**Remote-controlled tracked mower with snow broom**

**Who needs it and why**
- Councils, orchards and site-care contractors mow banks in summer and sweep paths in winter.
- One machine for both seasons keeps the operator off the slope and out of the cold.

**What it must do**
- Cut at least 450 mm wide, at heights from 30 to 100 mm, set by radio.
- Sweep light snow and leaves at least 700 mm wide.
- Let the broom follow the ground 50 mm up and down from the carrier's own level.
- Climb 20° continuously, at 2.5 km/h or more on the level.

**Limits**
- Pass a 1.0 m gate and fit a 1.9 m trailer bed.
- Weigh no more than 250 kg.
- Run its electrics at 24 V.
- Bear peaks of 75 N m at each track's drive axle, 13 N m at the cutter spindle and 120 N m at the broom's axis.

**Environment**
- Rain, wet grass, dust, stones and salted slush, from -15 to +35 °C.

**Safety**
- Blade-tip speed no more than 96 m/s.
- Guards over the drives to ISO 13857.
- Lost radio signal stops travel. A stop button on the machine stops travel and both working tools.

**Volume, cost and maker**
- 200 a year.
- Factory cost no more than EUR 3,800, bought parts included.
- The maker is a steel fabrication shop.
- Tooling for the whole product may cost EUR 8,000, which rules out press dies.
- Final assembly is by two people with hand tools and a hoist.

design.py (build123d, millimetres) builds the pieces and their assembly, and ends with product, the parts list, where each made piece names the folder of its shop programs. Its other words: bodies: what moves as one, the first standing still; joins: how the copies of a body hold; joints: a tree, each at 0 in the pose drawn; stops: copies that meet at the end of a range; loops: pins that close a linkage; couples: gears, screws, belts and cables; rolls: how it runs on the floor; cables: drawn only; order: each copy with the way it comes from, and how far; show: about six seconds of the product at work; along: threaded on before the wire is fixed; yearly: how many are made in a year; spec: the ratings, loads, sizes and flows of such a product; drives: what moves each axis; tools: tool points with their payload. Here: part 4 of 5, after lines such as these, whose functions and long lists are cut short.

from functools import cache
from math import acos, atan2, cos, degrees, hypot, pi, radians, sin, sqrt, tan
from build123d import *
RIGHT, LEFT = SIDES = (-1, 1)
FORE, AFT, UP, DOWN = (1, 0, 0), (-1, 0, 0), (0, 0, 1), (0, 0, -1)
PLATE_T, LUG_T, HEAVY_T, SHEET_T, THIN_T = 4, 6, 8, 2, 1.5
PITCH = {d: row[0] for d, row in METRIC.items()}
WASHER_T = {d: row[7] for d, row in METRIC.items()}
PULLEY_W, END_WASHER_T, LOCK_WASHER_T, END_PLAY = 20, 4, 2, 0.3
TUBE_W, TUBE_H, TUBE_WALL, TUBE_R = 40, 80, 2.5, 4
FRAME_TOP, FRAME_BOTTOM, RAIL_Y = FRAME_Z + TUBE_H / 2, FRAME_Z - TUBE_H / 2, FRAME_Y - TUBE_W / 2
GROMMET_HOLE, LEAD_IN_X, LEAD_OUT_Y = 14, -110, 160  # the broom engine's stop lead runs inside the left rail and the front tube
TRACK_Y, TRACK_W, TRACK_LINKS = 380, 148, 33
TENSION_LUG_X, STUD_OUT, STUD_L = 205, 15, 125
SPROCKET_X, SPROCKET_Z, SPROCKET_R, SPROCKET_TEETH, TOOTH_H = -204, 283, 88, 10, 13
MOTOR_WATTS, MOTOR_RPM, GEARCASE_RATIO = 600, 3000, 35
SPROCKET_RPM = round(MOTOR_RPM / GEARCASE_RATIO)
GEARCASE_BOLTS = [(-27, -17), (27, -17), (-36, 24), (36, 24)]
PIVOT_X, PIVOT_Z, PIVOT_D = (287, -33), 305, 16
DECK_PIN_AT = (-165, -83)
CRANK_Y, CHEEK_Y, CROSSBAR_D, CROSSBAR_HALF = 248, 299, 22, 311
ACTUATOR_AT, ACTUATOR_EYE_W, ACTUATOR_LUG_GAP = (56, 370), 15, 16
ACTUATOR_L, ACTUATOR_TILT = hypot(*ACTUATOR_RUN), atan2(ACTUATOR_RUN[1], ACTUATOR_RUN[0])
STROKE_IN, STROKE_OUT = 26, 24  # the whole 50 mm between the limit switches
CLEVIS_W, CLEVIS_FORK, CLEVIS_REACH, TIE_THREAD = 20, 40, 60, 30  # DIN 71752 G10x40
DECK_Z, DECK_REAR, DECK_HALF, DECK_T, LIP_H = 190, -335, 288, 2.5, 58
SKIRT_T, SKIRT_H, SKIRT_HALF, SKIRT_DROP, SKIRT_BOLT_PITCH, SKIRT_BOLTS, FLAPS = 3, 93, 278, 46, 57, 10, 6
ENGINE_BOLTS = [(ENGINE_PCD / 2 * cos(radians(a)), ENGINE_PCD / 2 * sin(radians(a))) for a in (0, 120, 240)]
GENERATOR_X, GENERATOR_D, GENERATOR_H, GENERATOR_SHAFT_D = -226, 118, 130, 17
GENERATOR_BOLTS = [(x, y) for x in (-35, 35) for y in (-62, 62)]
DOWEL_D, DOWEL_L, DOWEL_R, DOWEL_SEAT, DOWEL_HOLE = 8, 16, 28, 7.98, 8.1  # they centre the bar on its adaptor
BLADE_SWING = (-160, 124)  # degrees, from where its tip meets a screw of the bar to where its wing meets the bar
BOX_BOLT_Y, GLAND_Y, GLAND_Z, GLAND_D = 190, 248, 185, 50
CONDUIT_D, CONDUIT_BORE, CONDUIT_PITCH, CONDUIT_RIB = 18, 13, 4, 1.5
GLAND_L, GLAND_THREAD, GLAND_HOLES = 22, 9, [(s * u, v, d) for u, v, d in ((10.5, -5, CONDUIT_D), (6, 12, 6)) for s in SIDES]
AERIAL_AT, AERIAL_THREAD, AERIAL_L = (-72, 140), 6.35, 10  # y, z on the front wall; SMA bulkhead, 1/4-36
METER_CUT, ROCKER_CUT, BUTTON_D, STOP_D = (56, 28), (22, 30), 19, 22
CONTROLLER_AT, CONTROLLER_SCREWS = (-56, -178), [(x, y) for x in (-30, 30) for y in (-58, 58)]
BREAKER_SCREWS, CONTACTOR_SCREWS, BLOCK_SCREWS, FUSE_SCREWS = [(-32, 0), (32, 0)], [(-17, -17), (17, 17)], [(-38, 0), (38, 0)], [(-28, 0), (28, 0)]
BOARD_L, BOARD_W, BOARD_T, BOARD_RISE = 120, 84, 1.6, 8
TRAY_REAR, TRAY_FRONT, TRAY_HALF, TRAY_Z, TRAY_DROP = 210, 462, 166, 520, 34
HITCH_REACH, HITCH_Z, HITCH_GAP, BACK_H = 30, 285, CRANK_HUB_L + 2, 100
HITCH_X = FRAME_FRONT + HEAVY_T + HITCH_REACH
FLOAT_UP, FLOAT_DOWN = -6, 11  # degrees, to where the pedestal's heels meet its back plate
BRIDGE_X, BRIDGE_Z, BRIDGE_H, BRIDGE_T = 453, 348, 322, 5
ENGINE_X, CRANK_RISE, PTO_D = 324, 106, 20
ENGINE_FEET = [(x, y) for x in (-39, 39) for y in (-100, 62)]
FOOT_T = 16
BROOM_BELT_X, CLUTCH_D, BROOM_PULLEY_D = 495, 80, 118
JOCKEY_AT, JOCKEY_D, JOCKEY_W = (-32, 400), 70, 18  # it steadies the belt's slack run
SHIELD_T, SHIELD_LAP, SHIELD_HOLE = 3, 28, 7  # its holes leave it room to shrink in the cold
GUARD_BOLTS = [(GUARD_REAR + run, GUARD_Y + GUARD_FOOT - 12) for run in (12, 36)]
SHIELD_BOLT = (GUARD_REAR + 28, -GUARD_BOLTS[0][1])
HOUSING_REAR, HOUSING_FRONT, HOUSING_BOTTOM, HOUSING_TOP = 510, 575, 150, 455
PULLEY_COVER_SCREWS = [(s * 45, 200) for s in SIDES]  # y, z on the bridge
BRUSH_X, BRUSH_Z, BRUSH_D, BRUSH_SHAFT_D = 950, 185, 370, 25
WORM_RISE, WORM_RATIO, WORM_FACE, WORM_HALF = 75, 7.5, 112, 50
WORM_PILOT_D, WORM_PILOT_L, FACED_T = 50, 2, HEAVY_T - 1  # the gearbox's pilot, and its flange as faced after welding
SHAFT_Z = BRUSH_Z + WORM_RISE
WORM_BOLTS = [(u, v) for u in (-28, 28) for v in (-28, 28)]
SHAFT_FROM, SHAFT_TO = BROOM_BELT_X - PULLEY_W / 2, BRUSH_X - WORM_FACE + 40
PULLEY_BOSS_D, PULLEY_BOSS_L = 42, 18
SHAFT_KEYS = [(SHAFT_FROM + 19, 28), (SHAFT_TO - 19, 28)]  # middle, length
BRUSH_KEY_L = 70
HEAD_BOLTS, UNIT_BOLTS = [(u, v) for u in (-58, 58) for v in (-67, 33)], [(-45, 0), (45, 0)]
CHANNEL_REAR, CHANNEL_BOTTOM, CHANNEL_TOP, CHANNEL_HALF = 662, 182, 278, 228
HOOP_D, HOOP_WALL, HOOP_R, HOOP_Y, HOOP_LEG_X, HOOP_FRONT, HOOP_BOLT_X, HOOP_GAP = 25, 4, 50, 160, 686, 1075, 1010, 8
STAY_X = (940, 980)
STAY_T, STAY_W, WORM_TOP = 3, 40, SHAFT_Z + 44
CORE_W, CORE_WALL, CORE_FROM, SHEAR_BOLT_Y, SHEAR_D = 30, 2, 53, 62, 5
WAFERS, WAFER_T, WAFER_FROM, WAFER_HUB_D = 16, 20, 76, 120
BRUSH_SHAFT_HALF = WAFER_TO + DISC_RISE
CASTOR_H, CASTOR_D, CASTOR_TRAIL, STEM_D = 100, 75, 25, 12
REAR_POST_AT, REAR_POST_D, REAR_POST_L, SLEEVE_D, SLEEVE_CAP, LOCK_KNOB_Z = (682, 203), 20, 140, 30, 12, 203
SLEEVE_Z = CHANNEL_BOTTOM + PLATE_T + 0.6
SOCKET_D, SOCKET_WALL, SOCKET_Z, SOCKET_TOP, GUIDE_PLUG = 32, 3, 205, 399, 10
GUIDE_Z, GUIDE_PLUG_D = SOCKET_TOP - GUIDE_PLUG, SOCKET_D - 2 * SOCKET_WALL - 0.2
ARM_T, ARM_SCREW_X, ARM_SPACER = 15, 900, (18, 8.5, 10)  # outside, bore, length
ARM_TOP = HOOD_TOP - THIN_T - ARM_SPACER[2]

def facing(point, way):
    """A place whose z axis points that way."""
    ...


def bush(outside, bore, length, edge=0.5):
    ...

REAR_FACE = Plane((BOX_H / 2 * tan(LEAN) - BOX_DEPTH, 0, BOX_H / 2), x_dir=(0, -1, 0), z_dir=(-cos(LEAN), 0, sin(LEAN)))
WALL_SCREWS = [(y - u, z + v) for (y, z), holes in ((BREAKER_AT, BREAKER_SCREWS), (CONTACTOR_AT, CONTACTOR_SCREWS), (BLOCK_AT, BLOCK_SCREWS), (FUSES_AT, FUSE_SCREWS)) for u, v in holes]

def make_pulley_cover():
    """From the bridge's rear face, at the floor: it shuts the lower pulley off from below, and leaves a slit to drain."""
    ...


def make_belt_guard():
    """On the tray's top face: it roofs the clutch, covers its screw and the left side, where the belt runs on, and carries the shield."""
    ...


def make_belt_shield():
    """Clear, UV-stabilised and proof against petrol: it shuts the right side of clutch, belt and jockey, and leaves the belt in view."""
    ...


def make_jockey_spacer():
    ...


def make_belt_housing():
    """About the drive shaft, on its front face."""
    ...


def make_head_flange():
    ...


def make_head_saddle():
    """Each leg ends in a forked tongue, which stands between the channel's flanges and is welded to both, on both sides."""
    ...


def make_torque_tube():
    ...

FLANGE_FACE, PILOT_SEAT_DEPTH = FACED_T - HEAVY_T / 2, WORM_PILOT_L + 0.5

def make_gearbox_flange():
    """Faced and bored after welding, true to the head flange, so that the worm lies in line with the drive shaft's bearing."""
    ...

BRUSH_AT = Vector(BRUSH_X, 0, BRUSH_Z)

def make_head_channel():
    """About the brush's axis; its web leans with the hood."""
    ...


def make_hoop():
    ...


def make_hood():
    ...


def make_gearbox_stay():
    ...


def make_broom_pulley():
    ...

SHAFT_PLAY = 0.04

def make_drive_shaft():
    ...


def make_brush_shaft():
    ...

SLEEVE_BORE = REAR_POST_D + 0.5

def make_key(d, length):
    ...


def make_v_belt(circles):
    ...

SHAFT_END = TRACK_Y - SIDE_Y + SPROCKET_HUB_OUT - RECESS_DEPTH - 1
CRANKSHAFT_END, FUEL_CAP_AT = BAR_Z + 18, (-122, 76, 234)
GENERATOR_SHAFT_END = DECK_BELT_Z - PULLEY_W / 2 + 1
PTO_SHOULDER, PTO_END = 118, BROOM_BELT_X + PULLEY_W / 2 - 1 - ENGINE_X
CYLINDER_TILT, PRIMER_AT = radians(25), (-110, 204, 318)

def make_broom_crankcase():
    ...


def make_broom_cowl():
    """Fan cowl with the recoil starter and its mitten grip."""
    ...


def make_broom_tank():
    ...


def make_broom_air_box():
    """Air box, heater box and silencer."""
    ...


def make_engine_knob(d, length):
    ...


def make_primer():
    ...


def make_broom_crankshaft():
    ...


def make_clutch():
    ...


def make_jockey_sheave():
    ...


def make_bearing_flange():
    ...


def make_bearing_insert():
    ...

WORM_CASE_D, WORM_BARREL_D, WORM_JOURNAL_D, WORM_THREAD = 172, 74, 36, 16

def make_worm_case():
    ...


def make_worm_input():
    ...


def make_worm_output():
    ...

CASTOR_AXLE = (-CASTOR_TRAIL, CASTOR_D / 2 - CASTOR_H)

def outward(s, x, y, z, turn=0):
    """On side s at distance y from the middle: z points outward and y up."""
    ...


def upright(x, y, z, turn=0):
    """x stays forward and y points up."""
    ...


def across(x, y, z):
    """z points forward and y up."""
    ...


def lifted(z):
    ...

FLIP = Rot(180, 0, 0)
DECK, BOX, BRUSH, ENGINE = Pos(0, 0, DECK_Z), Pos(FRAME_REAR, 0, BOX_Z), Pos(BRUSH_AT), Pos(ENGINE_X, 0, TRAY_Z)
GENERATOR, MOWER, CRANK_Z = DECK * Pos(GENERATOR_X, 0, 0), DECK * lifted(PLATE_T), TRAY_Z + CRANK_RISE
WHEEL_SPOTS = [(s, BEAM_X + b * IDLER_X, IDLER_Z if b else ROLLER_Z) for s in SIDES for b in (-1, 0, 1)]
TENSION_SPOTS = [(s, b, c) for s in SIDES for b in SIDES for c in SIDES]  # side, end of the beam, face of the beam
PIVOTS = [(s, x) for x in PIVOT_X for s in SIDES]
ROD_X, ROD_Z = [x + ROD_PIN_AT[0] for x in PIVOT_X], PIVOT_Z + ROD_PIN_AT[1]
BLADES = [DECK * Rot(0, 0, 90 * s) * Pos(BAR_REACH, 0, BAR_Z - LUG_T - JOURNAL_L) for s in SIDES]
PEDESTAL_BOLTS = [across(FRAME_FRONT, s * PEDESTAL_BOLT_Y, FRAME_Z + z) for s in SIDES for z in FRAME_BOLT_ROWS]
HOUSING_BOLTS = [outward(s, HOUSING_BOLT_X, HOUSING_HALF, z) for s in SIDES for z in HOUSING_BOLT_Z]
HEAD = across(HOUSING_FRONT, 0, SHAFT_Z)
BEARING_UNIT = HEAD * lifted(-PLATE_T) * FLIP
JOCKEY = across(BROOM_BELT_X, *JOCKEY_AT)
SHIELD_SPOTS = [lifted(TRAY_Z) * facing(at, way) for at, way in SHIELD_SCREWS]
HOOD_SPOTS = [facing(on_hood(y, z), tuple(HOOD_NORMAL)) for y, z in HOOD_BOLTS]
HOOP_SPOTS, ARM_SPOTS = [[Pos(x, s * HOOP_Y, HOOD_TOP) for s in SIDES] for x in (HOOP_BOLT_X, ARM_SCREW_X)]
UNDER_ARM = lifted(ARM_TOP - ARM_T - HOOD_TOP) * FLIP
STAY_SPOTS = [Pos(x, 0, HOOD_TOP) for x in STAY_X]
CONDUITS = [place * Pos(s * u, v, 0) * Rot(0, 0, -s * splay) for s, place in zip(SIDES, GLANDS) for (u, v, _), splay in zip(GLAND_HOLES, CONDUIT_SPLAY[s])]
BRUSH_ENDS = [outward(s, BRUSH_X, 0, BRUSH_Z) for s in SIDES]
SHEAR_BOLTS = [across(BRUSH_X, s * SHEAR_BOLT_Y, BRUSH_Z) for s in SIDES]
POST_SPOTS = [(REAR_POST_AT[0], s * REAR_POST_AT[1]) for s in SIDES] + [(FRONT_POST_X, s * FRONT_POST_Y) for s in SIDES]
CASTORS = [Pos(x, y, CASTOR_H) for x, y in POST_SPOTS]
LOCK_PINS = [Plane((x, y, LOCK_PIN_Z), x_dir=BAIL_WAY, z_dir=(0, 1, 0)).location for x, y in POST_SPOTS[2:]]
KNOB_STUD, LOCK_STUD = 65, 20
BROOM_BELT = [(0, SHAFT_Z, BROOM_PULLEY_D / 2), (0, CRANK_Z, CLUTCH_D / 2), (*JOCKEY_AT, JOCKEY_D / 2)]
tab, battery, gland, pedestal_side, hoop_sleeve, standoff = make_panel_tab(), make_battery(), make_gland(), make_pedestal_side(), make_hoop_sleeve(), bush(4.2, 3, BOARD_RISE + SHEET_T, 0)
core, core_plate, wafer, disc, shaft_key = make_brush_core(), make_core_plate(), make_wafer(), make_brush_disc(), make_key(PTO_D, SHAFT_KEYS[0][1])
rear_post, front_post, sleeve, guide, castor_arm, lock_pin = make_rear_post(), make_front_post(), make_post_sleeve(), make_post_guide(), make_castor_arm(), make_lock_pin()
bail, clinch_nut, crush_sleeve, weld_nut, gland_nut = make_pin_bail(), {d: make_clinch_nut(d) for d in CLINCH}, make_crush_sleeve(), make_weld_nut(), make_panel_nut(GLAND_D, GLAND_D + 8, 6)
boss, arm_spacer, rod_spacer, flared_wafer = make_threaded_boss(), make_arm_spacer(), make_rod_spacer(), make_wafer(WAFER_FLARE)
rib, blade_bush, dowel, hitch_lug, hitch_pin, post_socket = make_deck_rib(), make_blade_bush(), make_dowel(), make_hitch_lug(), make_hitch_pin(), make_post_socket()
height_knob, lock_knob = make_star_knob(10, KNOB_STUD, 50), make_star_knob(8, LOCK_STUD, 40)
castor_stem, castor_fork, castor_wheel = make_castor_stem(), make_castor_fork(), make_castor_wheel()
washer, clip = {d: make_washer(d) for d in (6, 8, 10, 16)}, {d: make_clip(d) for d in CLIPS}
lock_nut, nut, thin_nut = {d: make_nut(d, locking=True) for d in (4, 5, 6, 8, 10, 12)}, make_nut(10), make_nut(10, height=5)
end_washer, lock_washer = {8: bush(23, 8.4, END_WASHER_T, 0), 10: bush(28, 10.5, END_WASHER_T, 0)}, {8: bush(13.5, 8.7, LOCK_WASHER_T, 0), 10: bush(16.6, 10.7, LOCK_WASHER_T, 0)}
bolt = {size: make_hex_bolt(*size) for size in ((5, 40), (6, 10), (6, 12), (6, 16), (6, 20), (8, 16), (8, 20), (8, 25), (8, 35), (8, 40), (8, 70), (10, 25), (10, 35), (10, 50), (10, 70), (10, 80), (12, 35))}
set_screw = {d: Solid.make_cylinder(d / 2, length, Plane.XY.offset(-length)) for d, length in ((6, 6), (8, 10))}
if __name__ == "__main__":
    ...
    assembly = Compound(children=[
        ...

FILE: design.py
        *[place * lifted(-TUBE_W - WASHER_T[10]) * FLIP * lock_nut[10] for place in PEDESTAL_BOLTS],  # Pedestal nut
        ENGINE * make_broom_crankcase(),  # Broom crankcase-1
        ENGINE * make_broom_cowl(),  # Broom engine cowl-1
        ENGINE * make_broom_tank(),  # Broom engine tank-1
        ENGINE * make_broom_air_box(),  # Broom engine air box-1
        ENGINE * facing(PRIMER_AT, AFT) * make_primer(),  # Primer-1
        ENGINE * outward(RIGHT, -70, 104, 140) * make_engine_knob(32, 12),  # Engine switch-1
        ENGINE * facing((64, -112, 50), (0, -40, 16)) * make_engine_knob(28, 8),  # Dipstick-1
        across(ENGINE_X, 0, CRANK_Z) * make_broom_crankshaft(),  # Broom crankshaft-1
        *[ENGINE * Pos(x, y, -PLATE_T) * FLIP * bolt[8, 35] for x, y in ENGINE_FEET],  # Foot bolt
        *[ENGINE * Pos(x, y, FOOT_T) * lock_nut[8] for x, y in ENGINE_FEET],  # Foot nut
        across(BROOM_BELT_X, 0, CRANK_Z) * make_clutch(),  # Clutch-1
        across(BROOM_BELT_X + PULLEY_W / 2, 0, CRANK_Z) * end_washer[8],  # Clutch washer-1
        across(BROOM_BELT_X + PULLEY_W / 2 + END_WASHER_T, 0, CRANK_Z) * lock_washer[8],  # Clutch lock washer-1
        across(BROOM_BELT_X + PULLEY_W / 2 + END_WASHER_T + LOCK_WASHER_T, 0, CRANK_Z) * bolt[8, 25],  # Clutch screw-1
        across(BRIDGE_X + BRIDGE_T / 2, *JOCKEY_AT) * make_jockey_spacer(),  # Jockey spacer-1
        JOCKEY * lifted(-JOCKEY_W / 2 - 1) * bush(20, 10.2, JOCKEY_W + 2, 0),  # Jockey centre-1
        JOCKEY * make_jockey_sheave(),  # Jockey sheave-1
        JOCKEY * lifted(JOCKEY_W / 2 + 1) * bolt[10, 70],  # Jockey bolt-1
        across(BRIDGE_X - BRIDGE_T / 2, *JOCKEY_AT) * FLIP * washer[10],  # Jockey washer-1
        across(BRIDGE_X - BRIDGE_T / 2 - WASHER_T[10], *JOCKEY_AT) * FLIP * lock_nut[10],  # Jockey nut-1
        across(BROOM_BELT_X, 0, 0) * make_v_belt(BROOM_BELT),  # Broom belt-1
        lifted(TRAY_Z) * make_belt_guard(),  # Belt guard-1
        *[Pos(x, y, TRAY_Z + SHEET_T) * bolt[6, 16] for x, y in GUARD_BOLTS],  # Guard bolt
        *[Pos(x, y, TRAY_Z - PLATE_T) * FLIP * lock_nut[6] for x, y in GUARD_BOLTS + [SHIELD_BOLT]],  # Guard nut
        *[place * lifted(-SHEET_T) * FLIP * clinch_nut[6] for place in SHIELD_SPOTS],  # Shield nut
        lifted(TRAY_Z) * make_belt_shield(),  # Belt shield-1
        *[place * lifted(SHIELD_T) * washer[6] for place in SHIELD_SPOTS + [Pos(*SHIELD_BOLT, TRAY_Z)]],  # Shield washer
        *[place * lifted(SHIELD_T + WASHER_T[6]) * bolt[6, 12] for place in SHIELD_SPOTS],  # Shield screw
        Pos(*SHIELD_BOLT, TRAY_Z + SHIELD_T + WASHER_T[6]) * bolt[6, 20],  # Shield bolt-1
        Pos(BRIDGE_X - BRIDGE_T / 2, 0, 0) * make_pulley_cover(),  # Pulley cover-1
        *[across(BRIDGE_X - BRIDGE_T / 2 - SHEET_T, y, z) * FLIP * bolt[6, 10] for y, z in PULLEY_COVER_SCREWS],  # Pulley cover screw

        Pos(HOUSING_FRONT, 0, SHAFT_Z) * make_belt_housing(),  # Belt housing-1
        *[place * end_washer[10] for place in HOUSING_BOLTS],  # Housing washer
        *[place * lifted(END_WASHER_T) * bolt[10, 25] for place in HOUSING_BOLTS],  # Housing screw
        HEAD * lifted(LUG_T / 2) * make_head_flange(),  # Head flange-1
        Pos(HOUSING_FRONT + LUG_T, 0, SHAFT_Z) * make_head_saddle(),  # Head saddle-1
        HEAD * lifted(LUG_T) * make_torque_tube(),  # Torque tube-1
        across(BRUSH_X - WORM_FACE - FLANGE_FACE, 0, SHAFT_Z) * make_gearbox_flange(),  # Gearbox flange-1
        BRUSH * make_head_channel(),  # Head channel-1
        BRUSH * make_hoop(),  # Hoop-1
        *[place * hoop_sleeve for place in HOOP_SPOTS],  # Hoop sleeve
        *[place * boss for place in ARM_SPOTS + [outward(s, REAR_POST_AT[0], REAR_POST_AT[1] + SLEEVE_BORE / 2 + 0.25, LOCK_KNOB_Z) for s in SIDES]],  # Threaded boss
        *[HEAD * Pos(u, v, -PLATE_T) * FLIP * bolt[10, 25] for u, v in HEAD_BOLTS],  # Head bolt
        *[HEAD * Pos(u, v, LUG_T) * lock_nut[10] for u, v in HEAD_BOLTS + UNIT_BOLTS],  # Head nut
        BEARING_UNIT * make_bearing_flange(),  # Bearing flange-1
        BEARING_UNIT * Rot(0, 0, 90) * make_bearing_insert(),  # Bearing insert-1
        BEARING_UNIT * facing((0, (PTO_D - SHAFT_PLAY) / 2 + 6, 30), (0, 1, 0)) * set_screw[6],  # Insert set screw-1
        *[BEARING_UNIT * Pos(u, v, 11) * bolt[10, 35] for u, v in UNIT_BOLTS],  # Bearing bolt
        across(SHAFT_FROM, 0, SHAFT_Z) * make_drive_shaft(),  # Drive shaft-1
        *[across(x, 0, SHAFT_Z) * shaft_key for x, _ in SHAFT_KEYS],  # Shaft key
        across(BROOM_BELT_X, 0, SHAFT_Z) * make_broom_pulley(),  # Broom pulley-1

        Pos(BROOM_BELT_X + (PULLEY_W + PULLEY_BOSS_L) / 2, 0, SHAFT_Z + (PTO_D - SHAFT_PLAY) / 2 + 10) * set_screw[8],  # Pulley set screw-1
        BRUSH * make_worm_case(),  # Worm case-1
        across(BRUSH_X - WORM_FACE, 0, SHAFT_Z) * make_worm_input(),  # Worm input-1
        BRUSH_ENDS[0] * make_worm_output(),  # Worm output-1
        *[across(BRUSH_X - WORM_FACE - FACED_T, u, SHAFT_Z + v) * FLIP * bolt[8, 20] for u, v in WORM_BOLTS],  # Worm case screw
        BRUSH * make_hood(),  # Hood-1
        *[place * lifted(-PLATE_T) * FLIP * bolt[8, 20] for place in HOOD_SPOTS],  # Hood bolt
        *[place * lifted(THIN_T) * lock_nut[8] for place in HOOD_SPOTS],  # Hood nut
        *[place * lifted(-THIN_T) * FLIP * arm_spacer for place in HOOP_SPOTS + ARM_SPOTS],  # Arm spacer
        *[Pos(HOOP_BOLT_X, s * HOOP_Y, ARM_TOP - ARM_T / 2) * Rot(90 - 90 * s, 0, 0) * castor_arm for s in SIDES],  # Castor arm
        *[place * lifted(HOOP_GAP + HOOP_D) * bolt[8, 70] for place in HOOP_SPOTS],  # Hoop bolt
        *[place * UNDER_ARM * lock_nut[8] for place in HOOP_SPOTS],  # Hoop nut
        *[place * UNDER_ARM * lock_washer[8] for place in ARM_SPOTS],  # Arm lock washer
        *[place * UNDER_ARM * lifted(LOCK_WASHER_T) * bolt[8, 40] for place in ARM_SPOTS],  # Arm screw
        BRUSH * make_gearbox_stay(),  # Gearbox stay-1
        *[Pos(x, 0, WORM_TOP + STAY_T) * bolt[8, 16] for x in STAY_X],  # Stay screw
        *[place * bolt[8, 20] for place in STAY_SPOTS],  # Stay bolt
        *[place * lifted(-THIN_T - STAY_T) * FLIP * lock_nut[8] for place in STAY_SPOTS],  # Stay nut
        BRUSH_ENDS[0] * make_brush_shaft(),  # Brush shaft-1
        BRUSH_ENDS[0] * make_key(BRUSH_SHAFT_D, BRUSH_KEY_L),  # Brush key-1
        *[place * lifted(CORE_FROM) * core for place in BRUSH_ENDS],  # Brush core
        *[place * lifted(WAFER_FROM - PLATE_T / 2) * core_plate for place in BRUSH_ENDS],  # Core plate
        *[place * lifted(CORE_W / 2) * bolt[SHEAR_D, 40] for place in SHEAR_BOLTS],  # Shear bolt
        *[place * lifted(-CORE_W / 2) * FLIP * lock_nut[SHEAR_D] for place in SHEAR_BOLTS],  # Shear nut
        *[place * lifted(WAFER_FROM + WAFER_T / 2) * flared_wafer for place in BRUSH_ENDS],  # Flared wafer
        *[place * lifted(WAFER_FROM + (k + 0.5) * WAFER_T) * Rot(180 * (k // 4 % 2), 0, 90 * k) * wafer for place in BRUSH_ENDS for k in range(1, WAFERS)],  # Wafer
        *[place * lifted(BRUSH_SHAFT_HALF) * FLIP * disc for place in BRUSH_ENDS],  # Brush disc
        *[place * lifted(BRUSH_SHAFT_HALF + SHEET_T) * lock_washer[10] for place in BRUSH_ENDS],  # Disc lock washer
        *[place * lifted(BRUSH_SHAFT_HALF + SHEET_T + LOCK_WASHER_T) * bolt[10, 25] for place in BRUSH_ENDS],  # Disc screw
        *[Pos(x, y, SLEEVE_Z) * Rot(0, 0, 90 * s) * sleeve for s, (x, y) in zip(SIDES, POST_SPOTS)],  # Post sleeve
        *[place * rear_post for place in CASTORS[:2]],  # Rear post
        *[place * lifted(REAR_POST_L + KNOB_STUD) * height_knob for place in CASTORS[:2]],  # Height knob
        *[Pos(x, y, CHANNEL_TOP) * nut for x, y in POST_SPOTS[:2]],  # Height nut
        *[outward(s, REAR_POST_AT[0], REAR_POST_AT[1] + REAR_POST_D / 2 + LOCK_STUD, LOCK_KNOB_Z) * lock_knob for s in SIDES],  # Lock knob
        *[Pos(x, y, SOCKET_Z) * post_socket for x, y in POST_SPOTS[2:]],  # Post socket
        *[Pos(x, y, GUIDE_Z) * guide for x, y in POST_SPOTS[2:]],  # Post guide
        *[place * front_post for place in CASTORS[2:]],  # Front post
        *[place * lock_pin for place in LOCK_PINS],  # Lock pin
        *[place * bail for place in LOCK_PINS],  # Pin bail
        *[place * castor_stem for place in CASTORS],  # Castor stem
        *[place * castor_fork for place in CASTORS],  # Castor fork
        *[place * upright(CASTOR_AXLE[0], 0, CASTOR_AXLE[1]) * castor_wheel for place in CASTORS],  # Castor wheel
    ])


RED, BLACK, ORANGE, ZINC = "#e3130f paint", "#17171a paint", "#f79a0a paint", "zinc steel"
DARK, ALLOY = "blackened steel", "aluminium"
S235, S355, DC01, FREE_CUTTING, C45, IRON = "mild steel S235", "structural steel S355", "steel DC01", "free-cutting steel 11SMnPb30", "steel C45", "cast iron"
CASE_HARDENING = "case-hardening steel 16MnCr5"
SIDE_NAMES = ("right", "left")
WHEEL_NAMES = [f"{side} {place}" for side in SIDE_NAMES for place in ("rear idler", "roller", "front idler")]
WHEEL_COPIES = ["Idler-1", "Roller-1", "Idler-2", "Idler-3", "Roller-2", "Idler-4"]
CASTOR_NAMES = [f"{side} {end} castor" for end in ("rear", "front") for side in SIDE_NAMES]
Y_AXIS = (0, 1, 0)


def made(material, finish, *names):
    return {name: {"folder": name.lower().replace(" ", "_"), "material": material, "finish": finish} for name in names}


def standard(size, *names, finish=ZINC):
    return {name: {"bought": size, "finish": finish} for name in names}


def unit(title, parts):
    """The parts of one bought unit: finish, grams and, if it has any, threads."""
    return {name: {"bought": title, "finish": finish, "grams": grams, **({"threads": threads} if threads else {})} for name, (finish, grams, *threads) in parts.items()}


def thread(d, start, way, length, male=False, pitch=None):
    return {"male": male, "d": d, "pitch": pitch or PITCH[d], "from": list(start), "to": list(Vector(start) + Vector(way) * length)}


def c(name, *numbers):
    return [f"{name}-{k}" for k in numbers or (1,)]


def upto(name, count):
    return c(name, *range(1, count + 1))


def each(k, *names):
    return [f"{name}-{k}" for name in names]


def joined(how, *pairs):
    return [[a, b, how] for a, b in pairs]


def put(copies, way=None, travel=60):
    return {"put": copies, "from": list(way), "travel": travel} if way else {"put": copies}


def lead(copies, *path):
    return {"put": copies, "path": [list(move) for move in path]}


def group(name, *steps):
    return {"group": name, "steps": list(steps)}


def hinge(name, on, moves, at, axis=Y_AXIS, **more):
    return {"name": name, "type": "hinge", "on": on, "moves": moves, "at": list(at), "axis": list(axis), **more}


MOWER_ENGINE = ["Mower crankcase", "Mower blower housing", "Mower shroud", "Mower starter", "Mower fuel cap"]
BROOM_ENGINE = ["Broom crankcase", "Broom engine cowl", "Broom engine tank", "Broom engine air box", "Primer", "Engine switch", "Dipstick", "Broom crankshaft"]

PIECES = {
    **made(S235, RED, "Right rail", "Left rail", "Rail stub", "Front tube", "Rear tube", "Crush sleeve", "Side plate", "Track beam", "Inner flange", "Gusset", "Tension lug", "Actuator lug",
           "Deck", "Deck lug", "Panel tab", "Engine plate", "Deck rib"),
    **made(DC01, RED, "Generator cover", "Box body", "Fan end", "Plain end", "Rear panel", "Belt cover"),
    **made(S235, BLACK, "Tension yoke", "Front crank", "Rear crank", "Crank cheek", "Crossbar", "Crank hub", "Pedestal side", "Pedestal bridge",
           "Engine tray", "Head flange", "Head saddle", "Torque tube", "Gearbox flange", "Head channel", "Hoop sleeve", "Threaded boss", "Post sleeve", "Gearbox stay", "Brush core", "Core plate"),
    **made(S355, BLACK, "Blade bar", "Pedestal back", "Hitch lug", "Hoop"), **made(S355, ZINC, "Castor arm", "Post socket"),
    **made(S235, ORANGE, "Belt housing"), **made(DC01, ORANGE, "Hood"), **made(DC01, BLACK, "Brush disc", "Belt guard", "Pulley cover"), **made(DC01, ZINC, "Battery strap"),
    **made(S235, ZINC, "Skirt strip", "Post guide"),
    **made(IRON, "#55575c paint", "Idler", "Roller"), **made(IRON, BLACK, "Sprocket"),
    **made(C45, ZINC, "Wheel axle", "Drive shaft", "Brush shaft", "Blade adaptor", "Deck pin", "Clevis pin", "Actuator pin"), **made(C45, "yellow zinc steel", "Pivot pin", "Hitch pin"),
    **made(FREE_CUTTING, ZINC, "Inner spacer", "Outer spacer", "Tie rod", "Engine pulley", "Generator pulley", "Broom pulley", "Jockey spacer", "Arm spacer", "Rod spacer", "Rear post", "Front post"),
    **made(CASE_HARDENING, DARK, "Blade bush"), **made("wear steel 450 HB", BLACK, "Blade"), **made("rubber NR", "#3c3d40 rubber", "Skirt"), **made("FR4", "green", "Relay board"),
    **made("PET", "clear", "Belt shield"),

    # Bolts are class 8.8; the two shear bolts are class 4.6, and let a jammed half of the brush go at about 85 N m.
    # The shear bolts and the rod bolts work as pins: their lock nuts are only run up to touch.
    **unit("sealed deep groove ball bearing 6204-2RS", {"Inner ring": ("steel", 36), "Outer ring": ("steel", 70)}),
    **standard(f"ROD M10x{STUD_L}", "Tension stud", finish=DARK), **standard("ISO4017 M10x25", "Axle screw", finish=DARK),
    **standard("ISO4017 M6x12", "Skirt screw", finish="yellow zinc steel"), **standard("ISO4017 M6x16", "Cover bolt", "Guard bolt"), **standard(f"ISO4017 M{SHEAR_D}x40", "Shear bolt"),
    **standard("ISO4017 M6x10", "Pulley cover screw", "Belt cover screw"), **standard("ISO4017 M8x16", "Generator screw", "Stay screw"),
    **standard("ISO4017 M8x20", "Gearcase screw", "Bar screw", "Rotor screw", "Worm case screw", "Hood bolt", "Stay bolt"),
    **standard("ISO4017 M8x25", "Clutch screw", "Mower engine screw"), **standard("ISO4017 M8x35", "Foot bolt"), **standard("ISO4017 M8x40", "Arm screw"), **standard("ISO4017 M8x70", "Hoop bolt"),
    **standard("ISO4017 M10x25", "Housing screw", "Head bolt", "Disc screw"), **standard("ISO4017 M10x35", "Bearing bolt"), **standard("ISO4017 M10x50", "Spindle screw"),
    **standard("ISO4017 M10x70", "Jockey bolt", "Pedestal bolt"), **standard("ISO4017 M12x35", "Blade bolt"), **standard("ISO4762 M8x20", "Sprocket screw"), **standard("ISO7380 M8x55", "Box bolt"),
    **standard("ISO7045 M3x6", "Board screw"), **standard("ISO7045 M4x8", "Controller screw", "Wall screw"), **standard("ISO7045 M4x35", "Fan screw"),
    **standard("ISO7045 M5x8", "Panel screw", "Strap screw"), **standard(f"STANDOFF M3x{BOARD_RISE + SHEET_T}", "Standoff"),
    **standard("ISO4026 M6x6", "Insert set screw", finish=DARK), **standard("ISO4026 M8x10", "Pulley set screw", finish=DARK),
    **standard("ISO4032 M10", "Tension nut", "Height nut"), **standard("ISO4035 M10", "Clevis nut"),
    **standard("ISO10511 M4", "Fan nut"), **standard("CLINCH M5", "Strap nut"), **standard("ISO10511 M6", "Cover nut", "Guard nut"),
    **standard(f"ISO10511 M{SHEAR_D}", "Shear nut"), **standard("CLINCH M6", "Deck nut", "Shield nut"), **standard(f"ISO2338 {DOWEL_D}x{DOWEL_L}", "Bar dowel", finish="steel"),
    **standard("ISO10511 M8", "Box nut", "Foot nut", "Hood nut", "Hoop nut", "Stay nut"), **standard("ISO10511 M10", "Rod nut", "Pedestal nut", "Jockey nut", "Head nut"),
    **standard("ISO10511 M12", "Blade nut"), **standard("ISO7089 M8", "Generator washer", "Box washer", "Mower engine washer"), **standard("ISO7089 M10", "Pedestal washer", "Jockey washer"),
    **standard("hardened washer DIN 6340, 13 x 35 x 5", "Blade washer"), **standard("ISO7089 M16", "Thrust washer", "Pivot washer"),
    **standard("ISO4017 M6x12", "Shield screw"), **standard("ISO4017 M6x20", "Shield bolt"), **standard("ISO7089 M6", "Shield washer"),
    **standard("DIN6799 12", "Pivot clip", "Hitch clip"), **standard("DIN6799 9", "Deck clip"), **standard("DIN6799 8", "Clevis clip", "Actuator clip"),
    **standard("hardened washer DIN 6340, 8.4 x 23 x 4", "Sprocket washer", "Rotor washer", "Clutch washer"), **standard("hardened washer DIN 6340, 10.5 x 28 x 4", "Axle washer", "Spindle washer", "Housing washer"),
    **standard("wedge lock washer DIN 25201, 8.7 x 13.5 x 2", "Clutch lock washer", "Sprocket lock washer", "Bar lock washer", "Rotor lock washer", "Arm lock washer"),
    **standard("wedge lock washer DIN 25201, 10.7 x 16.6 x 2", "Disc lock washer", "Spindle lock washer"),
    **standard("parallel key DIN 6885 A 6 x 6 x 28", "Shaft key", finish="steel"), **standard("parallel key DIN 6885 A 8 x 7 x 70", "Brush key", finish="steel"),
    **standard("PTFE-lined wrapped bush 16 x 18 x 25", "Pivot bush", finish="bronze"), **standard("shim ring DIN 988, 16 x 22 x 1.2", "Thrust shim", "Pivot shim", "Hitch shim", finish="steel"),

    **unit("hexagon bolt ISO 4014 M10 x 80, plain shank", {"Rod bolt": (DARK, 60, thread(10, (0, 0, -54), DOWN, 26, male=True))}),
    "Weld nut": {"bought": "hexagon weld nut DIN 929 M10", "material": "cold-heading steel C10C", "finish": BLACK, "grams": 10, "threads": [thread(10, (0, 0, -1.1), UP, 9.1)]},
    **unit("clevis DIN 71752 G10 x 40", {"Clevis": ("yellow zinc steel", 110, thread(10, (CLEVIS_REACH, 0, 0), AFT, 20))}),
    "Track": {"bought": "rubber track belt 148 x 60 x 33 links, steel cords", "material": "rubber NR", "finish": "#45464a rubber", "grams": 8500},
    "Generator belt": {"bought": "cogged V-belt AX26, 13 x 660 inside", "material": "rubber CR", "finish": "black rubber", "grams": 80},
    "Broom belt": {"bought": "cogged V-belt AX39, 13 x 991 inside", "material": "rubber CR", "finish": "black rubber", "grams": 120},
    "Wafer": {"bought": "brush wafer 370 x 20, 30 square bore", "material": "PP", "finish": "#f7780c plastic", "grams": 190},
    "Flared wafer": {"bought": "flared end wafer 370 x 20, 30 square bore", "material": "PP", "finish": "#f7780c plastic", "grams": 260},
    **unit("cable gland M50 x 1.5 with a rubber insert for two 18 mm conduits and two 6 mm cables", {"Cable gland": ("black plastic", 65, thread(GLAND_D, (0, 0, 0), DOWN, GLAND_THREAD, male=True, pitch=1.5))}),
    **unit("gland lock nut M50 x 1.5", {"Gland nut": ("black plastic", 7, thread(GLAND_D, (0, 0, 0), UP, 6, pitch=1.5))}),
    **{name: {"bought": f"grommet for a 6 mm cable, {GROMMET_HOLE} mm hole, {wall} mm wall", "material": "rubber EPDM", "finish": "black rubber", "grams": 2}
       for name, wall in (("Frame grommet", TUBE_WALL), ("Tray grommet", PLATE_T))},
    "Conduit": {"bought": f"corrugated conduit {CONDUIT_D} x {CONDUIT_BORE}", "material": "PP", "finish": "black plastic", "grams": 7},
    **unit("stub aerial 2.4 GHz on a sealed SMA bulkhead elbow", {"Aerial": ("black plastic", 12, thread(AERIAL_THREAD, (0, 0, 0), DOWN, AERIAL_L, male=True, pitch=0.7))}),
    **unit("SMA panel nut 1/4-36", {"Aerial nut": ("brass", 0.5, thread(AERIAL_THREAD, (0, 0, 0), UP, 2.5, pitch=0.7))}),
    **unit(f"geared brushless DC motor 24 V {MOTOR_WATTS} W, {GEARCASE_RATIO}:1 to {SPROCKET_RPM} rpm, Hall sensors, spring brake, keyed 20 mm shaft", {
        "Gearcase": (ALLOY, 1950, *[thread(8, (x, y, 0), DOWN, 20) for x, y in GEARCASE_BOLTS]), "Motor can": (BLACK, 2600), "Motor brake cap": (ALLOY, 600),
        "Motor shaft": ("steel", 350, thread(8, (0, 0, SHAFT_END), DOWN, 22))}),
    **unit("linear actuator 24 V 40 W, 1000 N, 50 mm stroke, self-locking, with limit switches", {"Actuator case": (ALLOY, 850), "Actuator rod": ("stainless steel", 150)}),
    **unit("four-stroke petrol motor 196 cc 3.8 kW, vertical keyed 25 mm shaft, 24 V electric start", {
        "Mower crankcase": ("#4a4b4e paint", 9300, *[thread(8, (x, y, 0), UP, 18) for x, y in ENGINE_BOLTS]), "Mower blower housing": ("black plastic", 2200),
        "Mower shroud": ("#cf1018 plastic", 600), "Mower starter": ("black plastic", 600), "Mower fuel cap": ("black plastic", 40),
        "Mower crankshaft": ("steel", 700, thread(10, (0, 0, CRANKSHAFT_END), UP, 34))}),
    **unit("generator 28 V 1500 W with rectifier and regulator", {
        "Generator case": (ALLOY, 3780, *[thread(8, (x, y, 0), UP, 16) for x, y in GENERATOR_BOLTS]), "Generator rotor": ("steel", 220, thread(8, (0, 0, GENERATOR_SHAFT_END), UP, 22))}),
    **unit("four-stroke petrol motor for winter 196 cc 4.1 kW, horizontal keyed 20 mm shaft", {
        "Broom crankcase": (ALLOY, 10600), "Broom engine cowl": (BLACK, 1800), "Broom engine tank": ("#222225 paint", 1300), "Broom engine air box": ("#2b2b2f plastic", 1700),
        "Primer": ("#e8202c plastic", 10), "Engine switch": ("#e8202c plastic", 15), "Dipstick": ("#ff8a14 plastic", 15),
        "Broom crankshaft": ("steel", 410, thread(8, (0, 0, PTO_END), DOWN, 22))}),
    **unit("centrifugal clutch with 80 mm A pulley, 20 mm keyed bore", {"Clutch": (DARK, 1000)}),
    **unit("V-belt idler pulley 70 mm with sealed ball bearing", {"Jockey centre": ("steel", 40), "Jockey sheave": (ZINC, 160)}),
    **unit("flange bearing unit UCFL204", {"Bearing flange": ("#2d4f8a paint", 380), "Bearing insert": ("steel", 90, thread(6, (14.5, 0, 30), AFT, 4.5))}),
    # The brush turns at 325 rpm.
    **unit(f"worm gearbox size {WORM_RISE}, {WORM_RATIO}:1, rated 160 N m at 2440 rpm input, synthetic oil, hollow shafts bored {PTO_D} and {BRUSH_SHAFT_D} with lip seals", {
        "Worm case": (ALLOY, 5000, *[thread(8, (-WORM_FACE, u, WORM_RISE + v), FORE, WORM_THREAD) for u, v in WORM_BOLTS],
                      *[thread(8, (x - BRUSH_X, 0, WORM_TOP - BRUSH_Z), DOWN, WORM_THREAD) for x in STAY_X]),
        "Worm input": ("steel", 1150), "Worm output": ("steel", 2850)}),
    **unit(f"swivel castor 75 mm, M{STEM_D} stem", {"Castor stem": (ZINC, 80, thread(STEM_D, (0, 0, 0), UP, 18, male=True)), "Castor fork": (ZINC, 140), "Castor wheel": ("black rubber", 120)}),
    **unit(f"star knob 50 with stud M10 x {KNOB_STUD}", {"Height knob": ("black plastic", 70, thread(10, (0, 0, 0), DOWN, KNOB_STUD, male=True))}),
    **unit(f"star knob 40 with stud M8 x {LOCK_STUD}", {"Lock knob": ("black plastic", 30, thread(8, (0, 0, 0), DOWN, LOCK_STUD, male=True))}),
    "Lock pin": {"bought": "lock pin 6 x 38 with cross holes", "finish": ZINC, "grams": 10},
    "Pin bail": {"bought": "spring wire clip 2 mm for a 6 mm lock pin", "material": "spring steel", "finish": ZINC, "grams": 4, "flexible": True},
    **unit("sealed lead battery 12 V 12 Ah", {"Battery": ("#1f5f63 plastic", 3800)}),
    **unit("two-channel brushless motor controller 24 V, 2 x 60 A, with radio receiver, Hall inputs and brake outputs", {"Controller": (BLACK, 600, *[thread(4, (x, y, 0), UP, 9) for x, y in CONTROLLER_SCREWS])}),
    **unit("two DC circuit breakers 63 A and a through terminal on a rail foot", {"Breakers": ("white plastic", 260, *[thread(4, (x, y, 0), UP, 9) for x, y in BREAKER_SCREWS])}),
    **unit("contactor 24 V 120 A, 2 W coil", {"Contactor": ("black plastic", 140, *[thread(4, (x, y, 0), UP, 9) for x, y in CONTACTOR_SCREWS])}),
    **unit("two-pole terminal block 125 A", {"Distribution block": ("#d8d8d8 plastic", 170, *[thread(4, (x, y, 0), UP, 9) for x, y in BLOCK_SCREWS])}),
    **unit("fuse box with a minus bar and three separate blade fuses, 1 A, 3 A and 15 A", {"Fuse box": ("black plastic", 60, *[thread(4, (x, y, 0), UP, 9) for x, y in FUSE_SCREWS])}),
    **unit("fan 80 x 25, 24 V 2 W", {"Fan": ("black plastic", 80)}),
    **unit("panel voltmeter 8 to 60 V", {"Voltmeter": ("black plastic", 25), "Voltmeter window": ("#8fa39c plastic", 3)}),
    **unit("rocker switch KCD4, 16 A", {"Power switch": ("black plastic", 12), "Power rocker": ("#ff5a14 plastic", 3)}),
    **unit("steel push button 19 mm, 5 A", {"Start button": ("stainless steel", 25, thread(BUTTON_D, (0, 0, 0), DOWN, 32, male=True, pitch=1))}),
    **unit("panel nut M19 x 1", {"Start button nut": ("stainless steel", 5, thread(BUTTON_D, (0, 0, 0), UP, 4, pitch=1))}),
    **unit("latching stop button 22 mm, 10 A, normally closed", {"Stop button": ("black plastic", 35, thread(STOP_D, (0, 0, 0), DOWN, 40, male=True, pitch=1)), "Stop button cap": ("#d81818 plastic", 5)}),
    **unit("panel nut M22 x 1", {"Stop button nut": ("black plastic", 3, thread(STOP_D, (0, 0, 0), UP, 4, pitch=1))}),
}

BODIES = {
    "frame": c("Right rail"),
    "front cranks": upto("Front crank", 2) + upto("Crank cheek", 2) + c("Crossbar") + upto("Crank hub", 2) + upto("Pivot bush", 2) + upto("Rod bolt", 2) + upto("Rod nut", 2)
    + upto("Rod spacer", 6),
    "deck": each(1, "Deck", *MOWER_ENGINE, "Generator case", "Generator belt", "Generator cover") + upto("Deck lug", 4) + upto("Deck pin", 4) + upto("Deck clip", 4) + upto("Skirt", 2)
    + upto("Skirt strip", 2) + upto("Skirt screw", 2 * SKIRT_BOLTS) + upto("Mower engine screw", 3) + upto("Generator washer", 4) + upto("Generator screw", 4)
    + upto("Cover bolt", 4) + upto("Cover nut", 4) + each(1, "Engine plate", "Belt cover") + upto("Deck rib", 2) + upto("Mower engine washer", 3) + upto("Deck nut", 4)
    + upto("Belt cover screw", 4),
    "blade": each(1, "Mower crankshaft", "Engine pulley", "Blade adaptor", "Blade bar", "Spindle washer", "Spindle lock washer", "Spindle screw") + upto("Bar screw", 2)
    + upto("Bar lock washer", 2) + upto("Bar dowel", 2) + [copy for k in (1, 2) for copy in each(k, "Blade bush", "Blade bolt", "Blade washer", "Blade nut")],
    "generator": each(1, "Generator rotor", "Generator pulley", "Rotor washer", "Rotor lock washer", "Rotor screw"),
    "broom crankshaft": each(1, "Broom crankshaft", "Clutch", "Clutch washer", "Clutch lock washer", "Clutch screw"),
    "jockey": c("Jockey sheave"),
    "drive shaft": each(1, "Drive shaft", "Broom pulley", "Pulley set screw", "Bearing insert", "Insert set screw", "Worm input") + upto("Shaft key", 2),
    "brush": each(1, "Worm output", "Brush shaft", "Brush key") + upto("Wafer", 2 * (WAFERS - 1))
    + [copy for k in (1, 2) for copy in each(k, "Brush core", "Core plate", "Flared wafer", "Shear bolt", "Shear nut", "Brush disc", "Disc lock washer", "Disc screw")],
}
JOINTS = [
    hinge("front cranks", "frame", "front cranks", (PIVOT_X[0], 0, PIVOT_Z)),
    hinge("deck", "front cranks", "deck", (PIVOT_X[0] + DECK_PIN_AT[0], 0, PIVOT_Z + DECK_PIN_AT[1])),
    hinge("blade", "deck", "blade", (0, 0, DECK_Z), DOWN),
    hinge("generator", "deck", "generator", (GENERATOR_X, 0, DECK_Z), DOWN),
    # The head sinks below the tracks' plane only where the ground falls away.
    hinge("head float", "frame", "head", (HITCH_X, 0, HITCH_Z), range=[FLOAT_UP, FLOAT_DOWN], holds_by="load"),
    hinge("broom engine", "head", "broom crankshaft", (BROOM_BELT_X, 0, CRANK_Z), FORE),
    hinge("jockey", "head", "jockey", (BROOM_BELT_X, *JOCKEY_AT), FORE),
    hinge("drive shaft", "head", "drive shaft", (HOUSING_FRONT, 0, SHAFT_Z), FORE),
    hinge("brush", "head", "brush", BRUSH_AT, (0, -1, 0)),
]
COUPLES = [
    {"follows": "generator", "drive": "blade", "between": ["Generator pulley-1", "Engine pulley-1"], "belt": "Generator belt-1"},
    {"follows": "drive shaft", "drive": "broom engine", "between": ["Broom pulley-1", "Clutch-1"], "belt": "Broom belt-1"},
    {"follows": "jockey", "drive": "broom engine", "between": ["Jockey sheave-1", "Clutch-1"], "belt": "Broom belt-1"},
    {"follows": "brush", "drive": "drive shaft", "ratio": 1 / WORM_RATIO, "between": ["Worm output-1", "Worm input-1"], "unit": True},
]
DRIVES = [
    {"joint": "blade", "by": ["Mower crankcase-1", "Mower crankshaft-1"], "rated": 11, "peak": 13, "speed": 3000 * 6},
    {"joint": "broom engine", "by": ["Broom crankcase-1", "Broom crankshaft-1"], "rated": 10.8, "peak": 12.4, "speed": 3600 * 6},
]
LOOPS = []
for k, (s, side) in enumerate(zip(SIDES, SIDE_NAMES), 1):
    BODIES[f"{side} sprocket"] = each(k, "Sprocket", "Motor shaft", "Sprocket washer", "Sprocket lock washer", "Sprocket screw")
    BODIES[f"{side} rear crank"] = c("Rear crank", k) + each(k + 2, "Crank hub", "Pivot bush")
    BODIES[f"{side} tie rod"] = each(k, "Tie rod", "Clevis pin", "Clevis clip") + c("Clevis", 2 * k - 1, 2 * k) + c("Clevis nut", 2 * k - 1, 2 * k)
    BODIES[f"{side} actuator"], BODIES[f"{side} actuator rod"] = c("Actuator case", k), c("Actuator rod", k)
    JOINTS += [
        hinge(f"{side} track", "frame", f"{side} sprocket", (SPROCKET_X, s * TRACK_Y, SPROCKET_Z)),
        hinge(f"{side} rear crank", "frame", f"{side} rear crank", (PIVOT_X[1], s * CRANK_Y, PIVOT_Z)),
        hinge(f"{side} tie rod", "front cranks", f"{side} tie rod", (ROD_X[0], s * CRANK_Y, ROD_Z)),
        hinge(f"{side} actuator eye", "frame", f"{side} actuator", (ACTUATOR_AT[0], s * RAIL_Y, ACTUATOR_AT[1])),
        {"name": f"{side} lift", "type": "slide", "on": f"{side} actuator", "moves": f"{side} actuator rod", "at": [ROD_X[0], s * RAIL_Y, ROD_Z],
         "axis": [cos(ACTUATOR_TILT), 0, sin(ACTUATOR_TILT)], "range": [-STROKE_IN, STROKE_OUT]},
    ]
    LOOPS += [
        {"between": [f"{side} actuator rod", "front cranks"], "at": [ROD_X[0], s * RAIL_Y, ROD_Z], "axis": Y_AXIS},
        {"between": [f"{side} tie rod", f"{side} rear crank"], "at": [ROD_X[1], s * CRANK_Y, ROD_Z], "axis": Y_AXIS},
        {"between": [f"{side} rear crank", "deck"], "at": [PIVOT_X[1] + DECK_PIN_AT[0], s * CRANK_Y, PIVOT_Z + DECK_PIN_AT[1]], "axis": Y_AXIS},
    ]
    DRIVES += [
        {"joint": f"{side} track", "by": each(k, "Gearcase", "Motor shaft"), "rated": 58, "peak": 75, "speed": SPROCKET_RPM * 6, "brake": True},
        {"joint": f"{side} lift", "by": each(k, "Actuator case", "Actuator rod"), "rated": 1000, "peak": 1200, "speed": 10, "brake": True},  # its screw locks itself
    ]
for k, (name, copy, (s, x, z)) in enumerate(zip(WHEEL_NAMES, WHEEL_COPIES, WHEEL_SPOTS)):
    BODIES[name] = [copy] + c("Outer ring", 2 * k + 1, 2 * k + 2)
    JOINTS.append(hinge(name, "frame", name, (x, s * TRACK_Y, z)))
    if copy.startswith("Idler"):
        COUPLES.append({"follows": name, "drive": f"{SIDE_NAMES[k // 3]} track", "between": [copy, f"Sprocket-{k // 3 + 1}"], "belt": f"Track-{k // 3 + 1}"})
for k, place in enumerate(BLADES, 1):  # the blades fly out as the bar turns, and fold back when they strike a stone
    BODIES[f"swing blade {k}"] = c("Blade", k)
    JOINTS.append(hinge(f"swing blade {k}", "blade", f"swing blade {k}", [round(v, 3) for v in place.position], UP, range=list(BLADE_SWING), holds_by="load"))
for k, (name, (x, y)) in enumerate(zip(CASTOR_NAMES, POST_SPOTS), 1):
    BODIES[name], BODIES[f"{name} wheel"] = c("Castor fork", k), c("Castor wheel", k)
    JOINTS += [hinge(name, "head", name, (x, y, CASTOR_H), UP), hinge(f"{name} wheel", name, f"{name} wheel", (x - CASTOR_TRAIL, y, CASTOR_D / 2))]

# The weld nuts are projection welded; all other welds are MIG fillet or butt welds, made in jigs before coating.
JOINS = joined("weld", ("Crossbar-1", "Front crank-1"), ("Crossbar-1", "Front crank-2"), ("Box body-1", "Fan end-1"), ("Box body-1", "Plain end-1"),
               *[("Box body-1", tab) for tab in upto("Panel tab", 6)], *[("Deck-1", lug) for lug in upto("Deck lug", 4)],
               *zip(upto("Crush sleeve", 8), 4 * c("Front tube") + 4 * c("Rear tube")),
               ("Engine plate-1", "Deck-1"), *[(rib, other) for rib in upto("Deck rib", 2) for other in each(1, "Deck", "Engine plate")],
               *[(lug, "Pedestal back-1") for lug in upto("Hitch lug", 4)],
               *zip(upto("Crank hub", 6), upto("Front crank", 2) + upto("Rear crank", 2) + upto("Pedestal side", 2)), *zip(upto("Tension stud", 8), upto("Tension yoke", 8)),
               *[("Head flange-1", other) for other in each(1, "Torque tube", "Head saddle")], ("Torque tube-1", "Gearbox flange-1"),
               *[("Head channel-1", other) for other in each(1, "Torque tube", "Head saddle", "Hoop")], *zip(upto("Weld nut", 6), c("Pedestal side", 1, 1, 1, 2, 2, 2)))
for k, rail in enumerate(("Right rail-1", "Left rail-1"), 1):
    stub, wall, beam, flange, cheek = each(k, "Rail stub", "Side plate", "Track beam", "Inner flange", "Pedestal side")
    JOINS += joined("weld", (rail, "Front tube-1"), (stub, "Rear tube-1"), (wall, rail), (wall, stub), (wall, beam), (flange, beam),
                    *[(gusset, other) for gusset in c("Gusset", 2 * k - 1, 2 * k) for other in (wall, beam)], *[(lug, rail) for lug in c("Actuator lug", 2 * k - 1, 2 * k)],
                    *zip(c("Tension lug", *range(4 * k - 3, 4 * k + 1)), (beam, flange, beam, flange)), (f"Crank cheek-{k}", "Crossbar-1"),
                    *[(cheek, other) for other in each(1, "Pedestal bridge", "Engine tray")], each(k, "Core plate", "Brush core"),
                    each(k, "Post socket", "Castor arm"), each(k, "Post guide", "Post socket"),
                    ("Hoop-1", f"Hoop sleeve-{k}"), ("Hoop-1", f"Threaded boss-{k}"), (f"Post sleeve-{k}", f"Threaded boss-{k + 2}"))
    JOINS += joined("press", (f"Strap nut-{k}", "Battery strap-1"))
    JOINS += joined("snap", each(k, "Pin bail", "Lock pin"))  # the bail hinges in the pin's head and springs over its point
JOINS += joined("press", *[(f"Outer ring-{k + 1}", WHEEL_COPIES[k // 2]) for k in range(12)], *zip(upto("Pivot bush", 6), upto("Crank hub", 6)),
                *[(nut, "Deck-1") for nut in upto("Deck nut", 4)], *[(dowel, "Blade adaptor-1") for dowel in upto("Bar dowel", 2)],
                *[(standoff, "Box body-1") for standoff in upto("Standoff", 4)], *[(nut, "Belt guard-1") for nut in upto("Shield nut", 3)])
JOINS += joined("press", *zip(upto("Conduit", 4), c("Cable gland", 1, 1, 2, 2)))  # the gland's rubber insert grips each conduit all round
JOINS += joined("snap", ("Voltmeter-1", "Rear panel-1"), ("Power switch-1", "Rear panel-1"),
                ("Frame grommet-1", "Left rail-1"), ("Frame grommet-2", "Front tube-1"), ("Tray grommet-1", "Engine tray-1"),
                *[each(k, f"{name} clip", f"{name} pin") for name, count in (("Pivot", 4), ("Hitch", 2), ("Deck", 4), ("Clevis", 2), ("Actuator", 2)) for k in range(1, count + 1)])


def out(s):
    return 0, s, 0


def frame_steps():
    steps = [put(c("Front tube")), put(upto("Crush sleeve", 4), FORE), put(c("Right rail"), out(RIGHT)), put(c("Left rail"), out(LEFT)), put(upto("Actuator lug", 4), UP)]
    for k, s in enumerate(SIDES, 1):
        lugs = range(4 * k - 3, 4 * k + 1)
        steps += [group(f"beam {k}", put(c("Track beam", k)), put(c("Inner flange", k), DOWN), put(c("Tension lug", *lugs[::2]), out(s)), put(c("Tension lug", *lugs[1::2]), out(-s)),
                        put(c("Side plate", k), UP), put(c("Gusset", 2 * k - 1, 2 * k), out(s))), put([f"@beam {k}"], out(s), 150), put(c("Rail stub", k), UP, 100)]
    return steps + [put(c("Rear tube"), AFT), put(c("Crush sleeve", 5, 6, 7, 8), AFT), put(upto("Frame grommet", 2), UP, 15)]

def running_gear_steps():
    """Tracks and belts are endless, and are slipped on slack before they are tensioned; "wound" is the nearest word"""
    steps = []
    for k, (name, copy, (s, _, _)) in enumerate(zip(WHEEL_NAMES, WHEEL_COPIES, WHEEL_SPOTS)):
        near, far = 2 * k + 1, 2 * k + 2
        steps += [group(name, put([copy]), put(each(near, "Outer ring", "Inner ring"), out(s), 30), put(c("Inner spacer", k + 1), out(-s), 40),
                        put(each(far, "Outer ring", "Inner ring"), out(-s), 30)), put([f"@{name}"], DOWN, 130), put(c("Outer spacer", near, far), DOWN), put(c("Wheel axle", k + 1), out(s), 80)]
    for k, (s, b, face) in enumerate(TENSION_SPOTS, 1):
        steps += [group(f"tensioner {k}", put(c("Tension yoke", k)), put(c("Tension stud", k), (-b, 0, 0), 20), put(c("Tension nut", 2 * k - 1), (-b, 0, 0), 50)),
                  put([f"@tensioner {k}"], (b, 0, 0), 50), put(c("Tension nut", 2 * k), (-b, 0, 0), 35)]
    for k, way in enumerate([-s * face for s, _, face in TENSION_SPOTS] + [RIGHT, LEFT, LEFT, RIGHT], 1):
        steps += [put(c("Axle washer", k), out(way), 20), put(c("Axle screw", k), out(way), 35)]
    for k, s in enumerate(SIDES, 1):
        steps += [put(each(k, "Gearcase", "Motor can", "Motor brake cap", "Motor shaft"), out(-s), 110), put(c("Gearcase screw", *range(4 * k - 3, 4 * k + 1)), out(s), 25),
                  put(c("Sprocket", k), out(s)), put(c("Sprocket washer", k), out(s), 20), put(c("Sprocket lock washer", k), out(s), 20), put(c("Sprocket screw", k), out(s), 30),
                  {"put": c("Track", k), "in_place": "wound"}]
    return steps


def deck_steps():
    steps = [put(c("Deck")), put(c("Engine plate"), UP), put(upto("Deck rib", 2), UP), put(upto("Deck lug", 4), UP), put(upto("Deck nut", 4), UP, 15)]
    for k, b in enumerate(SIDES, 1):
        steps += [put(c("Skirt", k), (-b, 0, 0), 30), put(c("Skirt strip", k), (-b, 0, 0), 30), put(c("Skirt screw", *range((k - 1) * SKIRT_BOLTS + 1, k * SKIRT_BOLTS + 1)), (b, 0, 0), 20)]
    return steps + [
        put(each(1, "Generator case", "Generator rotor"), UP), put(upto("Generator washer", 4), DOWN, 20), put(upto("Generator screw", 4), DOWN, 25),
        put(c("Generator cover"), UP, 170), put(upto("Cover bolt", 4), DOWN, 25), put(upto("Cover nut", 4), UP, 25),
        put(each(1, *MOWER_ENGINE, "Mower crankshaft"), UP, 200), put(upto("Mower engine washer", 3), DOWN, 20), put(upto("Mower engine screw", 3), DOWN, 30),
        put(c("Engine pulley") + c("Generator pulley"), DOWN, 100), put(c("Rotor washer"), DOWN, 20), put(c("Rotor lock washer"), DOWN, 20), put(c("Rotor screw"), DOWN, 30),
        {"put": c("Generator belt"), "in_place": "wound"}, put(c("Belt cover"), DOWN, 130), put(upto("Belt cover screw", 4), DOWN, 20),
        group("adaptor", put(c("Blade adaptor")), put(upto("Bar dowel", 2), DOWN, 20)), put(["@adaptor"], DOWN, 80),
        group("cutter", put(c("Blade bar")), put(upto("Blade", 2), DOWN, 20), put(upto("Blade bush", 2), DOWN, 20), put(upto("Blade bolt", 2), DOWN, 40),
              put(upto("Blade washer", 2), UP, 30), put(upto("Blade nut", 2), UP, 30)),
        put(["@cutter"], DOWN), put(upto("Bar lock washer", 2), DOWN, 20), put(upto("Bar screw", 2), DOWN, 30),
        put(c("Spindle washer"), DOWN, 20), put(c("Spindle lock washer"), DOWN, 20), put(c("Spindle screw"), DOWN)]


def crank_steps():
    steps = [group("front cranks", put(c("Crossbar")), *[put(c(name, k), out(s), 90) for name in ("Front crank", "Crank hub", "Crank cheek", "Pivot bush") for k, s in enumerate(SIDES, 1)]),
             put(["@front cranks"], UP, 200)]
    for k, s in enumerate(SIDES, 1):
        steps += [group(f"rear crank {k}", put(c("Rear crank", k)), put(c("Crank hub", k + 2), out(s), 30), put(c("Pivot bush", k + 2), out(s), 30)), put([f"@rear crank {k}"], out(-s), 80)]
    for k, (s, _) in enumerate(PIVOTS, 1):
        steps += [put(c("Thrust washer", k), DOWN, 100), put(c("Thrust shim", k), DOWN, 100), put(c("Pivot pin", k), out(s), 80),
                  put(c("Pivot shim", k), out(-s), 15), put(c("Pivot washer", k), out(-s), 15), put(c("Pivot clip", k), UP, 25)]
    return steps


def lift_steps():
    steps = [group("deck", *deck_steps()), put(["@deck"], DOWN, 450)]
    for k, (s, _) in enumerate(PIVOTS, 1):
        steps += [put(c("Deck pin", k), out(s), 22), put(c("Deck clip", k), UP, 20)]
    for k, s in enumerate(SIDES, 1):
        steps += [group(f"tie rod {k}", put(c("Tie rod", k)), put(c("Clevis nut", 2 * k - 1), FORE, 30), put(c("Clevis nut", 2 * k), AFT, 30),
                        put(c("Clevis", 2 * k - 1), FORE, 20), put(c("Clevis", 2 * k), AFT, 20)),
                  lead([f"@tie rod {k}"], (0, 0, 15), (-22, 0, 0), (0, 0, 150)),
                  put(c("Clevis pin", k), out(s), 30), put(c("Clevis clip", k), UP, 20),
                  {**put(each(k, "Actuator case", "Actuator rod"), (-0.8, 0, 0.6), 150), "turn": {"at": [ROD_X[0], 0, ROD_Z], "axis": Y_AXIS, "angle": 20}},
                  put(c("Actuator pin", k), out(s), 40), put(c("Actuator clip", k), UP, 20), *[put(c("Rod spacer", 3 * k - n), FORE, 60) for n in range(3)],
                  put(c("Rod bolt", k), out(s), 90), put(c("Rod nut", k), out(-s), 25)]
    return steps


def box_steps():
    rearward, inward, away = tuple(REAR_FACE.z_dir), tuple(-REAR_FACE.z_dir), (-150, 0, 0)
    return [
        group("box", put(c("Box body")), put(c("Fan end"), out(RIGHT)), put(c("Plain end"), out(LEFT)), lead(c("Panel tab", 1, 3, 5), (0, 0, 25), away),
              lead(c("Panel tab", 2, 4, 6), (0, 0, -25), away), put(upto("Standoff", 4), FORE, 15)),
        put(["@box"], AFT), lead(upto("Box bolt", 4), (-60, 0, 0), (0, 0, 20), away),
        *[lead(c(name, k, k + 2), (25, 0, 0), (0, 0, way * 250)) for name in ("Box washer", "Box nut") for k, way in enumerate(SIDES, 1)], 
        put(upto("Cable gland", 2), FORE, 20), lead(upto("Gland nut", 2), (-20, 0, 0), (0, 0, -30), away),
        lead(c("Fan"), (0, 40, 0), away), put(upto("Fan screw", 4), out(RIGHT), 40), lead(upto("Fan nut", 4), (0, 20, 0), away),
        lead(c("Battery", 2), (0, 0, 45), away), lead(c("Battery", 1), (0, 0, 45), away),
        group("battery strap", put(c("Battery strap")), put(upto("Strap nut", 2), UP, 15)), lead(["@battery strap"], (0, 0, 50), away), put(upto("Strap screw", 2), DOWN, 20),
        lead(c("Controller"), (0, 0, 50), away), put(upto("Controller screw", 4), DOWN, 15),
        put(each(1, "Breakers", "Contactor"), AFT, 150), lead(c("Distribution block"), (-10, -40, 0), away), lead(c("Fuse box"), (-40, 0, 0), (0, -40, -40), away),
        put(upto("Wall screw", len(WALL_SCREWS)), FORE, 15),
        put(c("Aerial"), FORE, 15), put(c("Aerial nut"), AFT, 150), put(upto("Conduit", len(CONDUITS)), FORE, 35),
        put(c("Relay board"), AFT, 150), put(upto("Board screw", 4), AFT, 150),
        group("panel", put(c("Rear panel")), put(each(1, "Voltmeter", "Voltmeter window"), rearward, 30), put(each(1, "Power switch", "Power rocker"), rearward, 35),
              put(c("Start button"), rearward, 40), put(each(1, "Stop button", "Stop button cap"), rearward, 50), put(each(1, "Start button nut", "Stop button nut"), inward, 50)),
        put(["@panel"], rearward), put(upto("Panel screw", 6), rearward, 15)]


def pedestal_steps():
    return [
        group("hitch", put(c("Pedestal back")), put(upto("Hitch lug", 4), FORE)), put(["@hitch"], FORE), put(c("Pedestal washer", 5, 6, 7, 8), FORE, 20),
        put(upto("Pedestal bolt", 4), FORE, 75), put(upto("Pedestal washer", 4), AFT, 120), put(upto("Pedestal nut", 4), AFT, 120),
        group("pedestal", *tower_steps()), put(["@pedestal"], FORE, 260),
        *[step for k, s in enumerate(SIDES, 1) for step in (put(c("Hitch pin", k), out(s), 50), put(c("Hitch shim", k), out(-s), 15), put(c("Hitch clip", k), UP, 25))]]


def tower_steps():
    """The pedestal with its engine."""
    return [
        put(c("Pedestal bridge")),
        *[step for k, s in enumerate(SIDES, 1) for step in (
            group(f"pedestal side {k}", put(c("Pedestal side", k)), put(c("Weld nut", *range(3 * k - 2, 3 * k + 1)), out(-s), 20), put(c("Crank hub", k + 4), out(s), 30)),
            put([f"@pedestal side {k}"], out(s)))],
        put(c("Engine tray"), UP), *[put(c("Pivot bush", k + 4), out(s), 30) for k, s in enumerate(SIDES, 1)], put(c("Tray grommet"), UP, 15),
        put(each(1, *BROOM_ENGINE), UP), put(upto("Foot bolt", 4), DOWN, 40), *[lead(c("Foot nut", k, k + 2), (0, 0, 16), (0, s * 130, 0)) for k, s in enumerate(SIDES, 1)],
        put(c("Clutch"), FORE, 70), put(c("Clutch washer"), FORE, 15), put(c("Clutch lock washer"), FORE, 15), put(c("Clutch screw"), FORE, 30), put(c("Jockey spacer"), FORE, 30),
        put(each(1, "Jockey centre", "Jockey sheave"), FORE), put(c("Jockey bolt"), FORE, 80), put(c("Jockey washer"), AFT, 20), put(c("Jockey nut"), AFT, 20)]
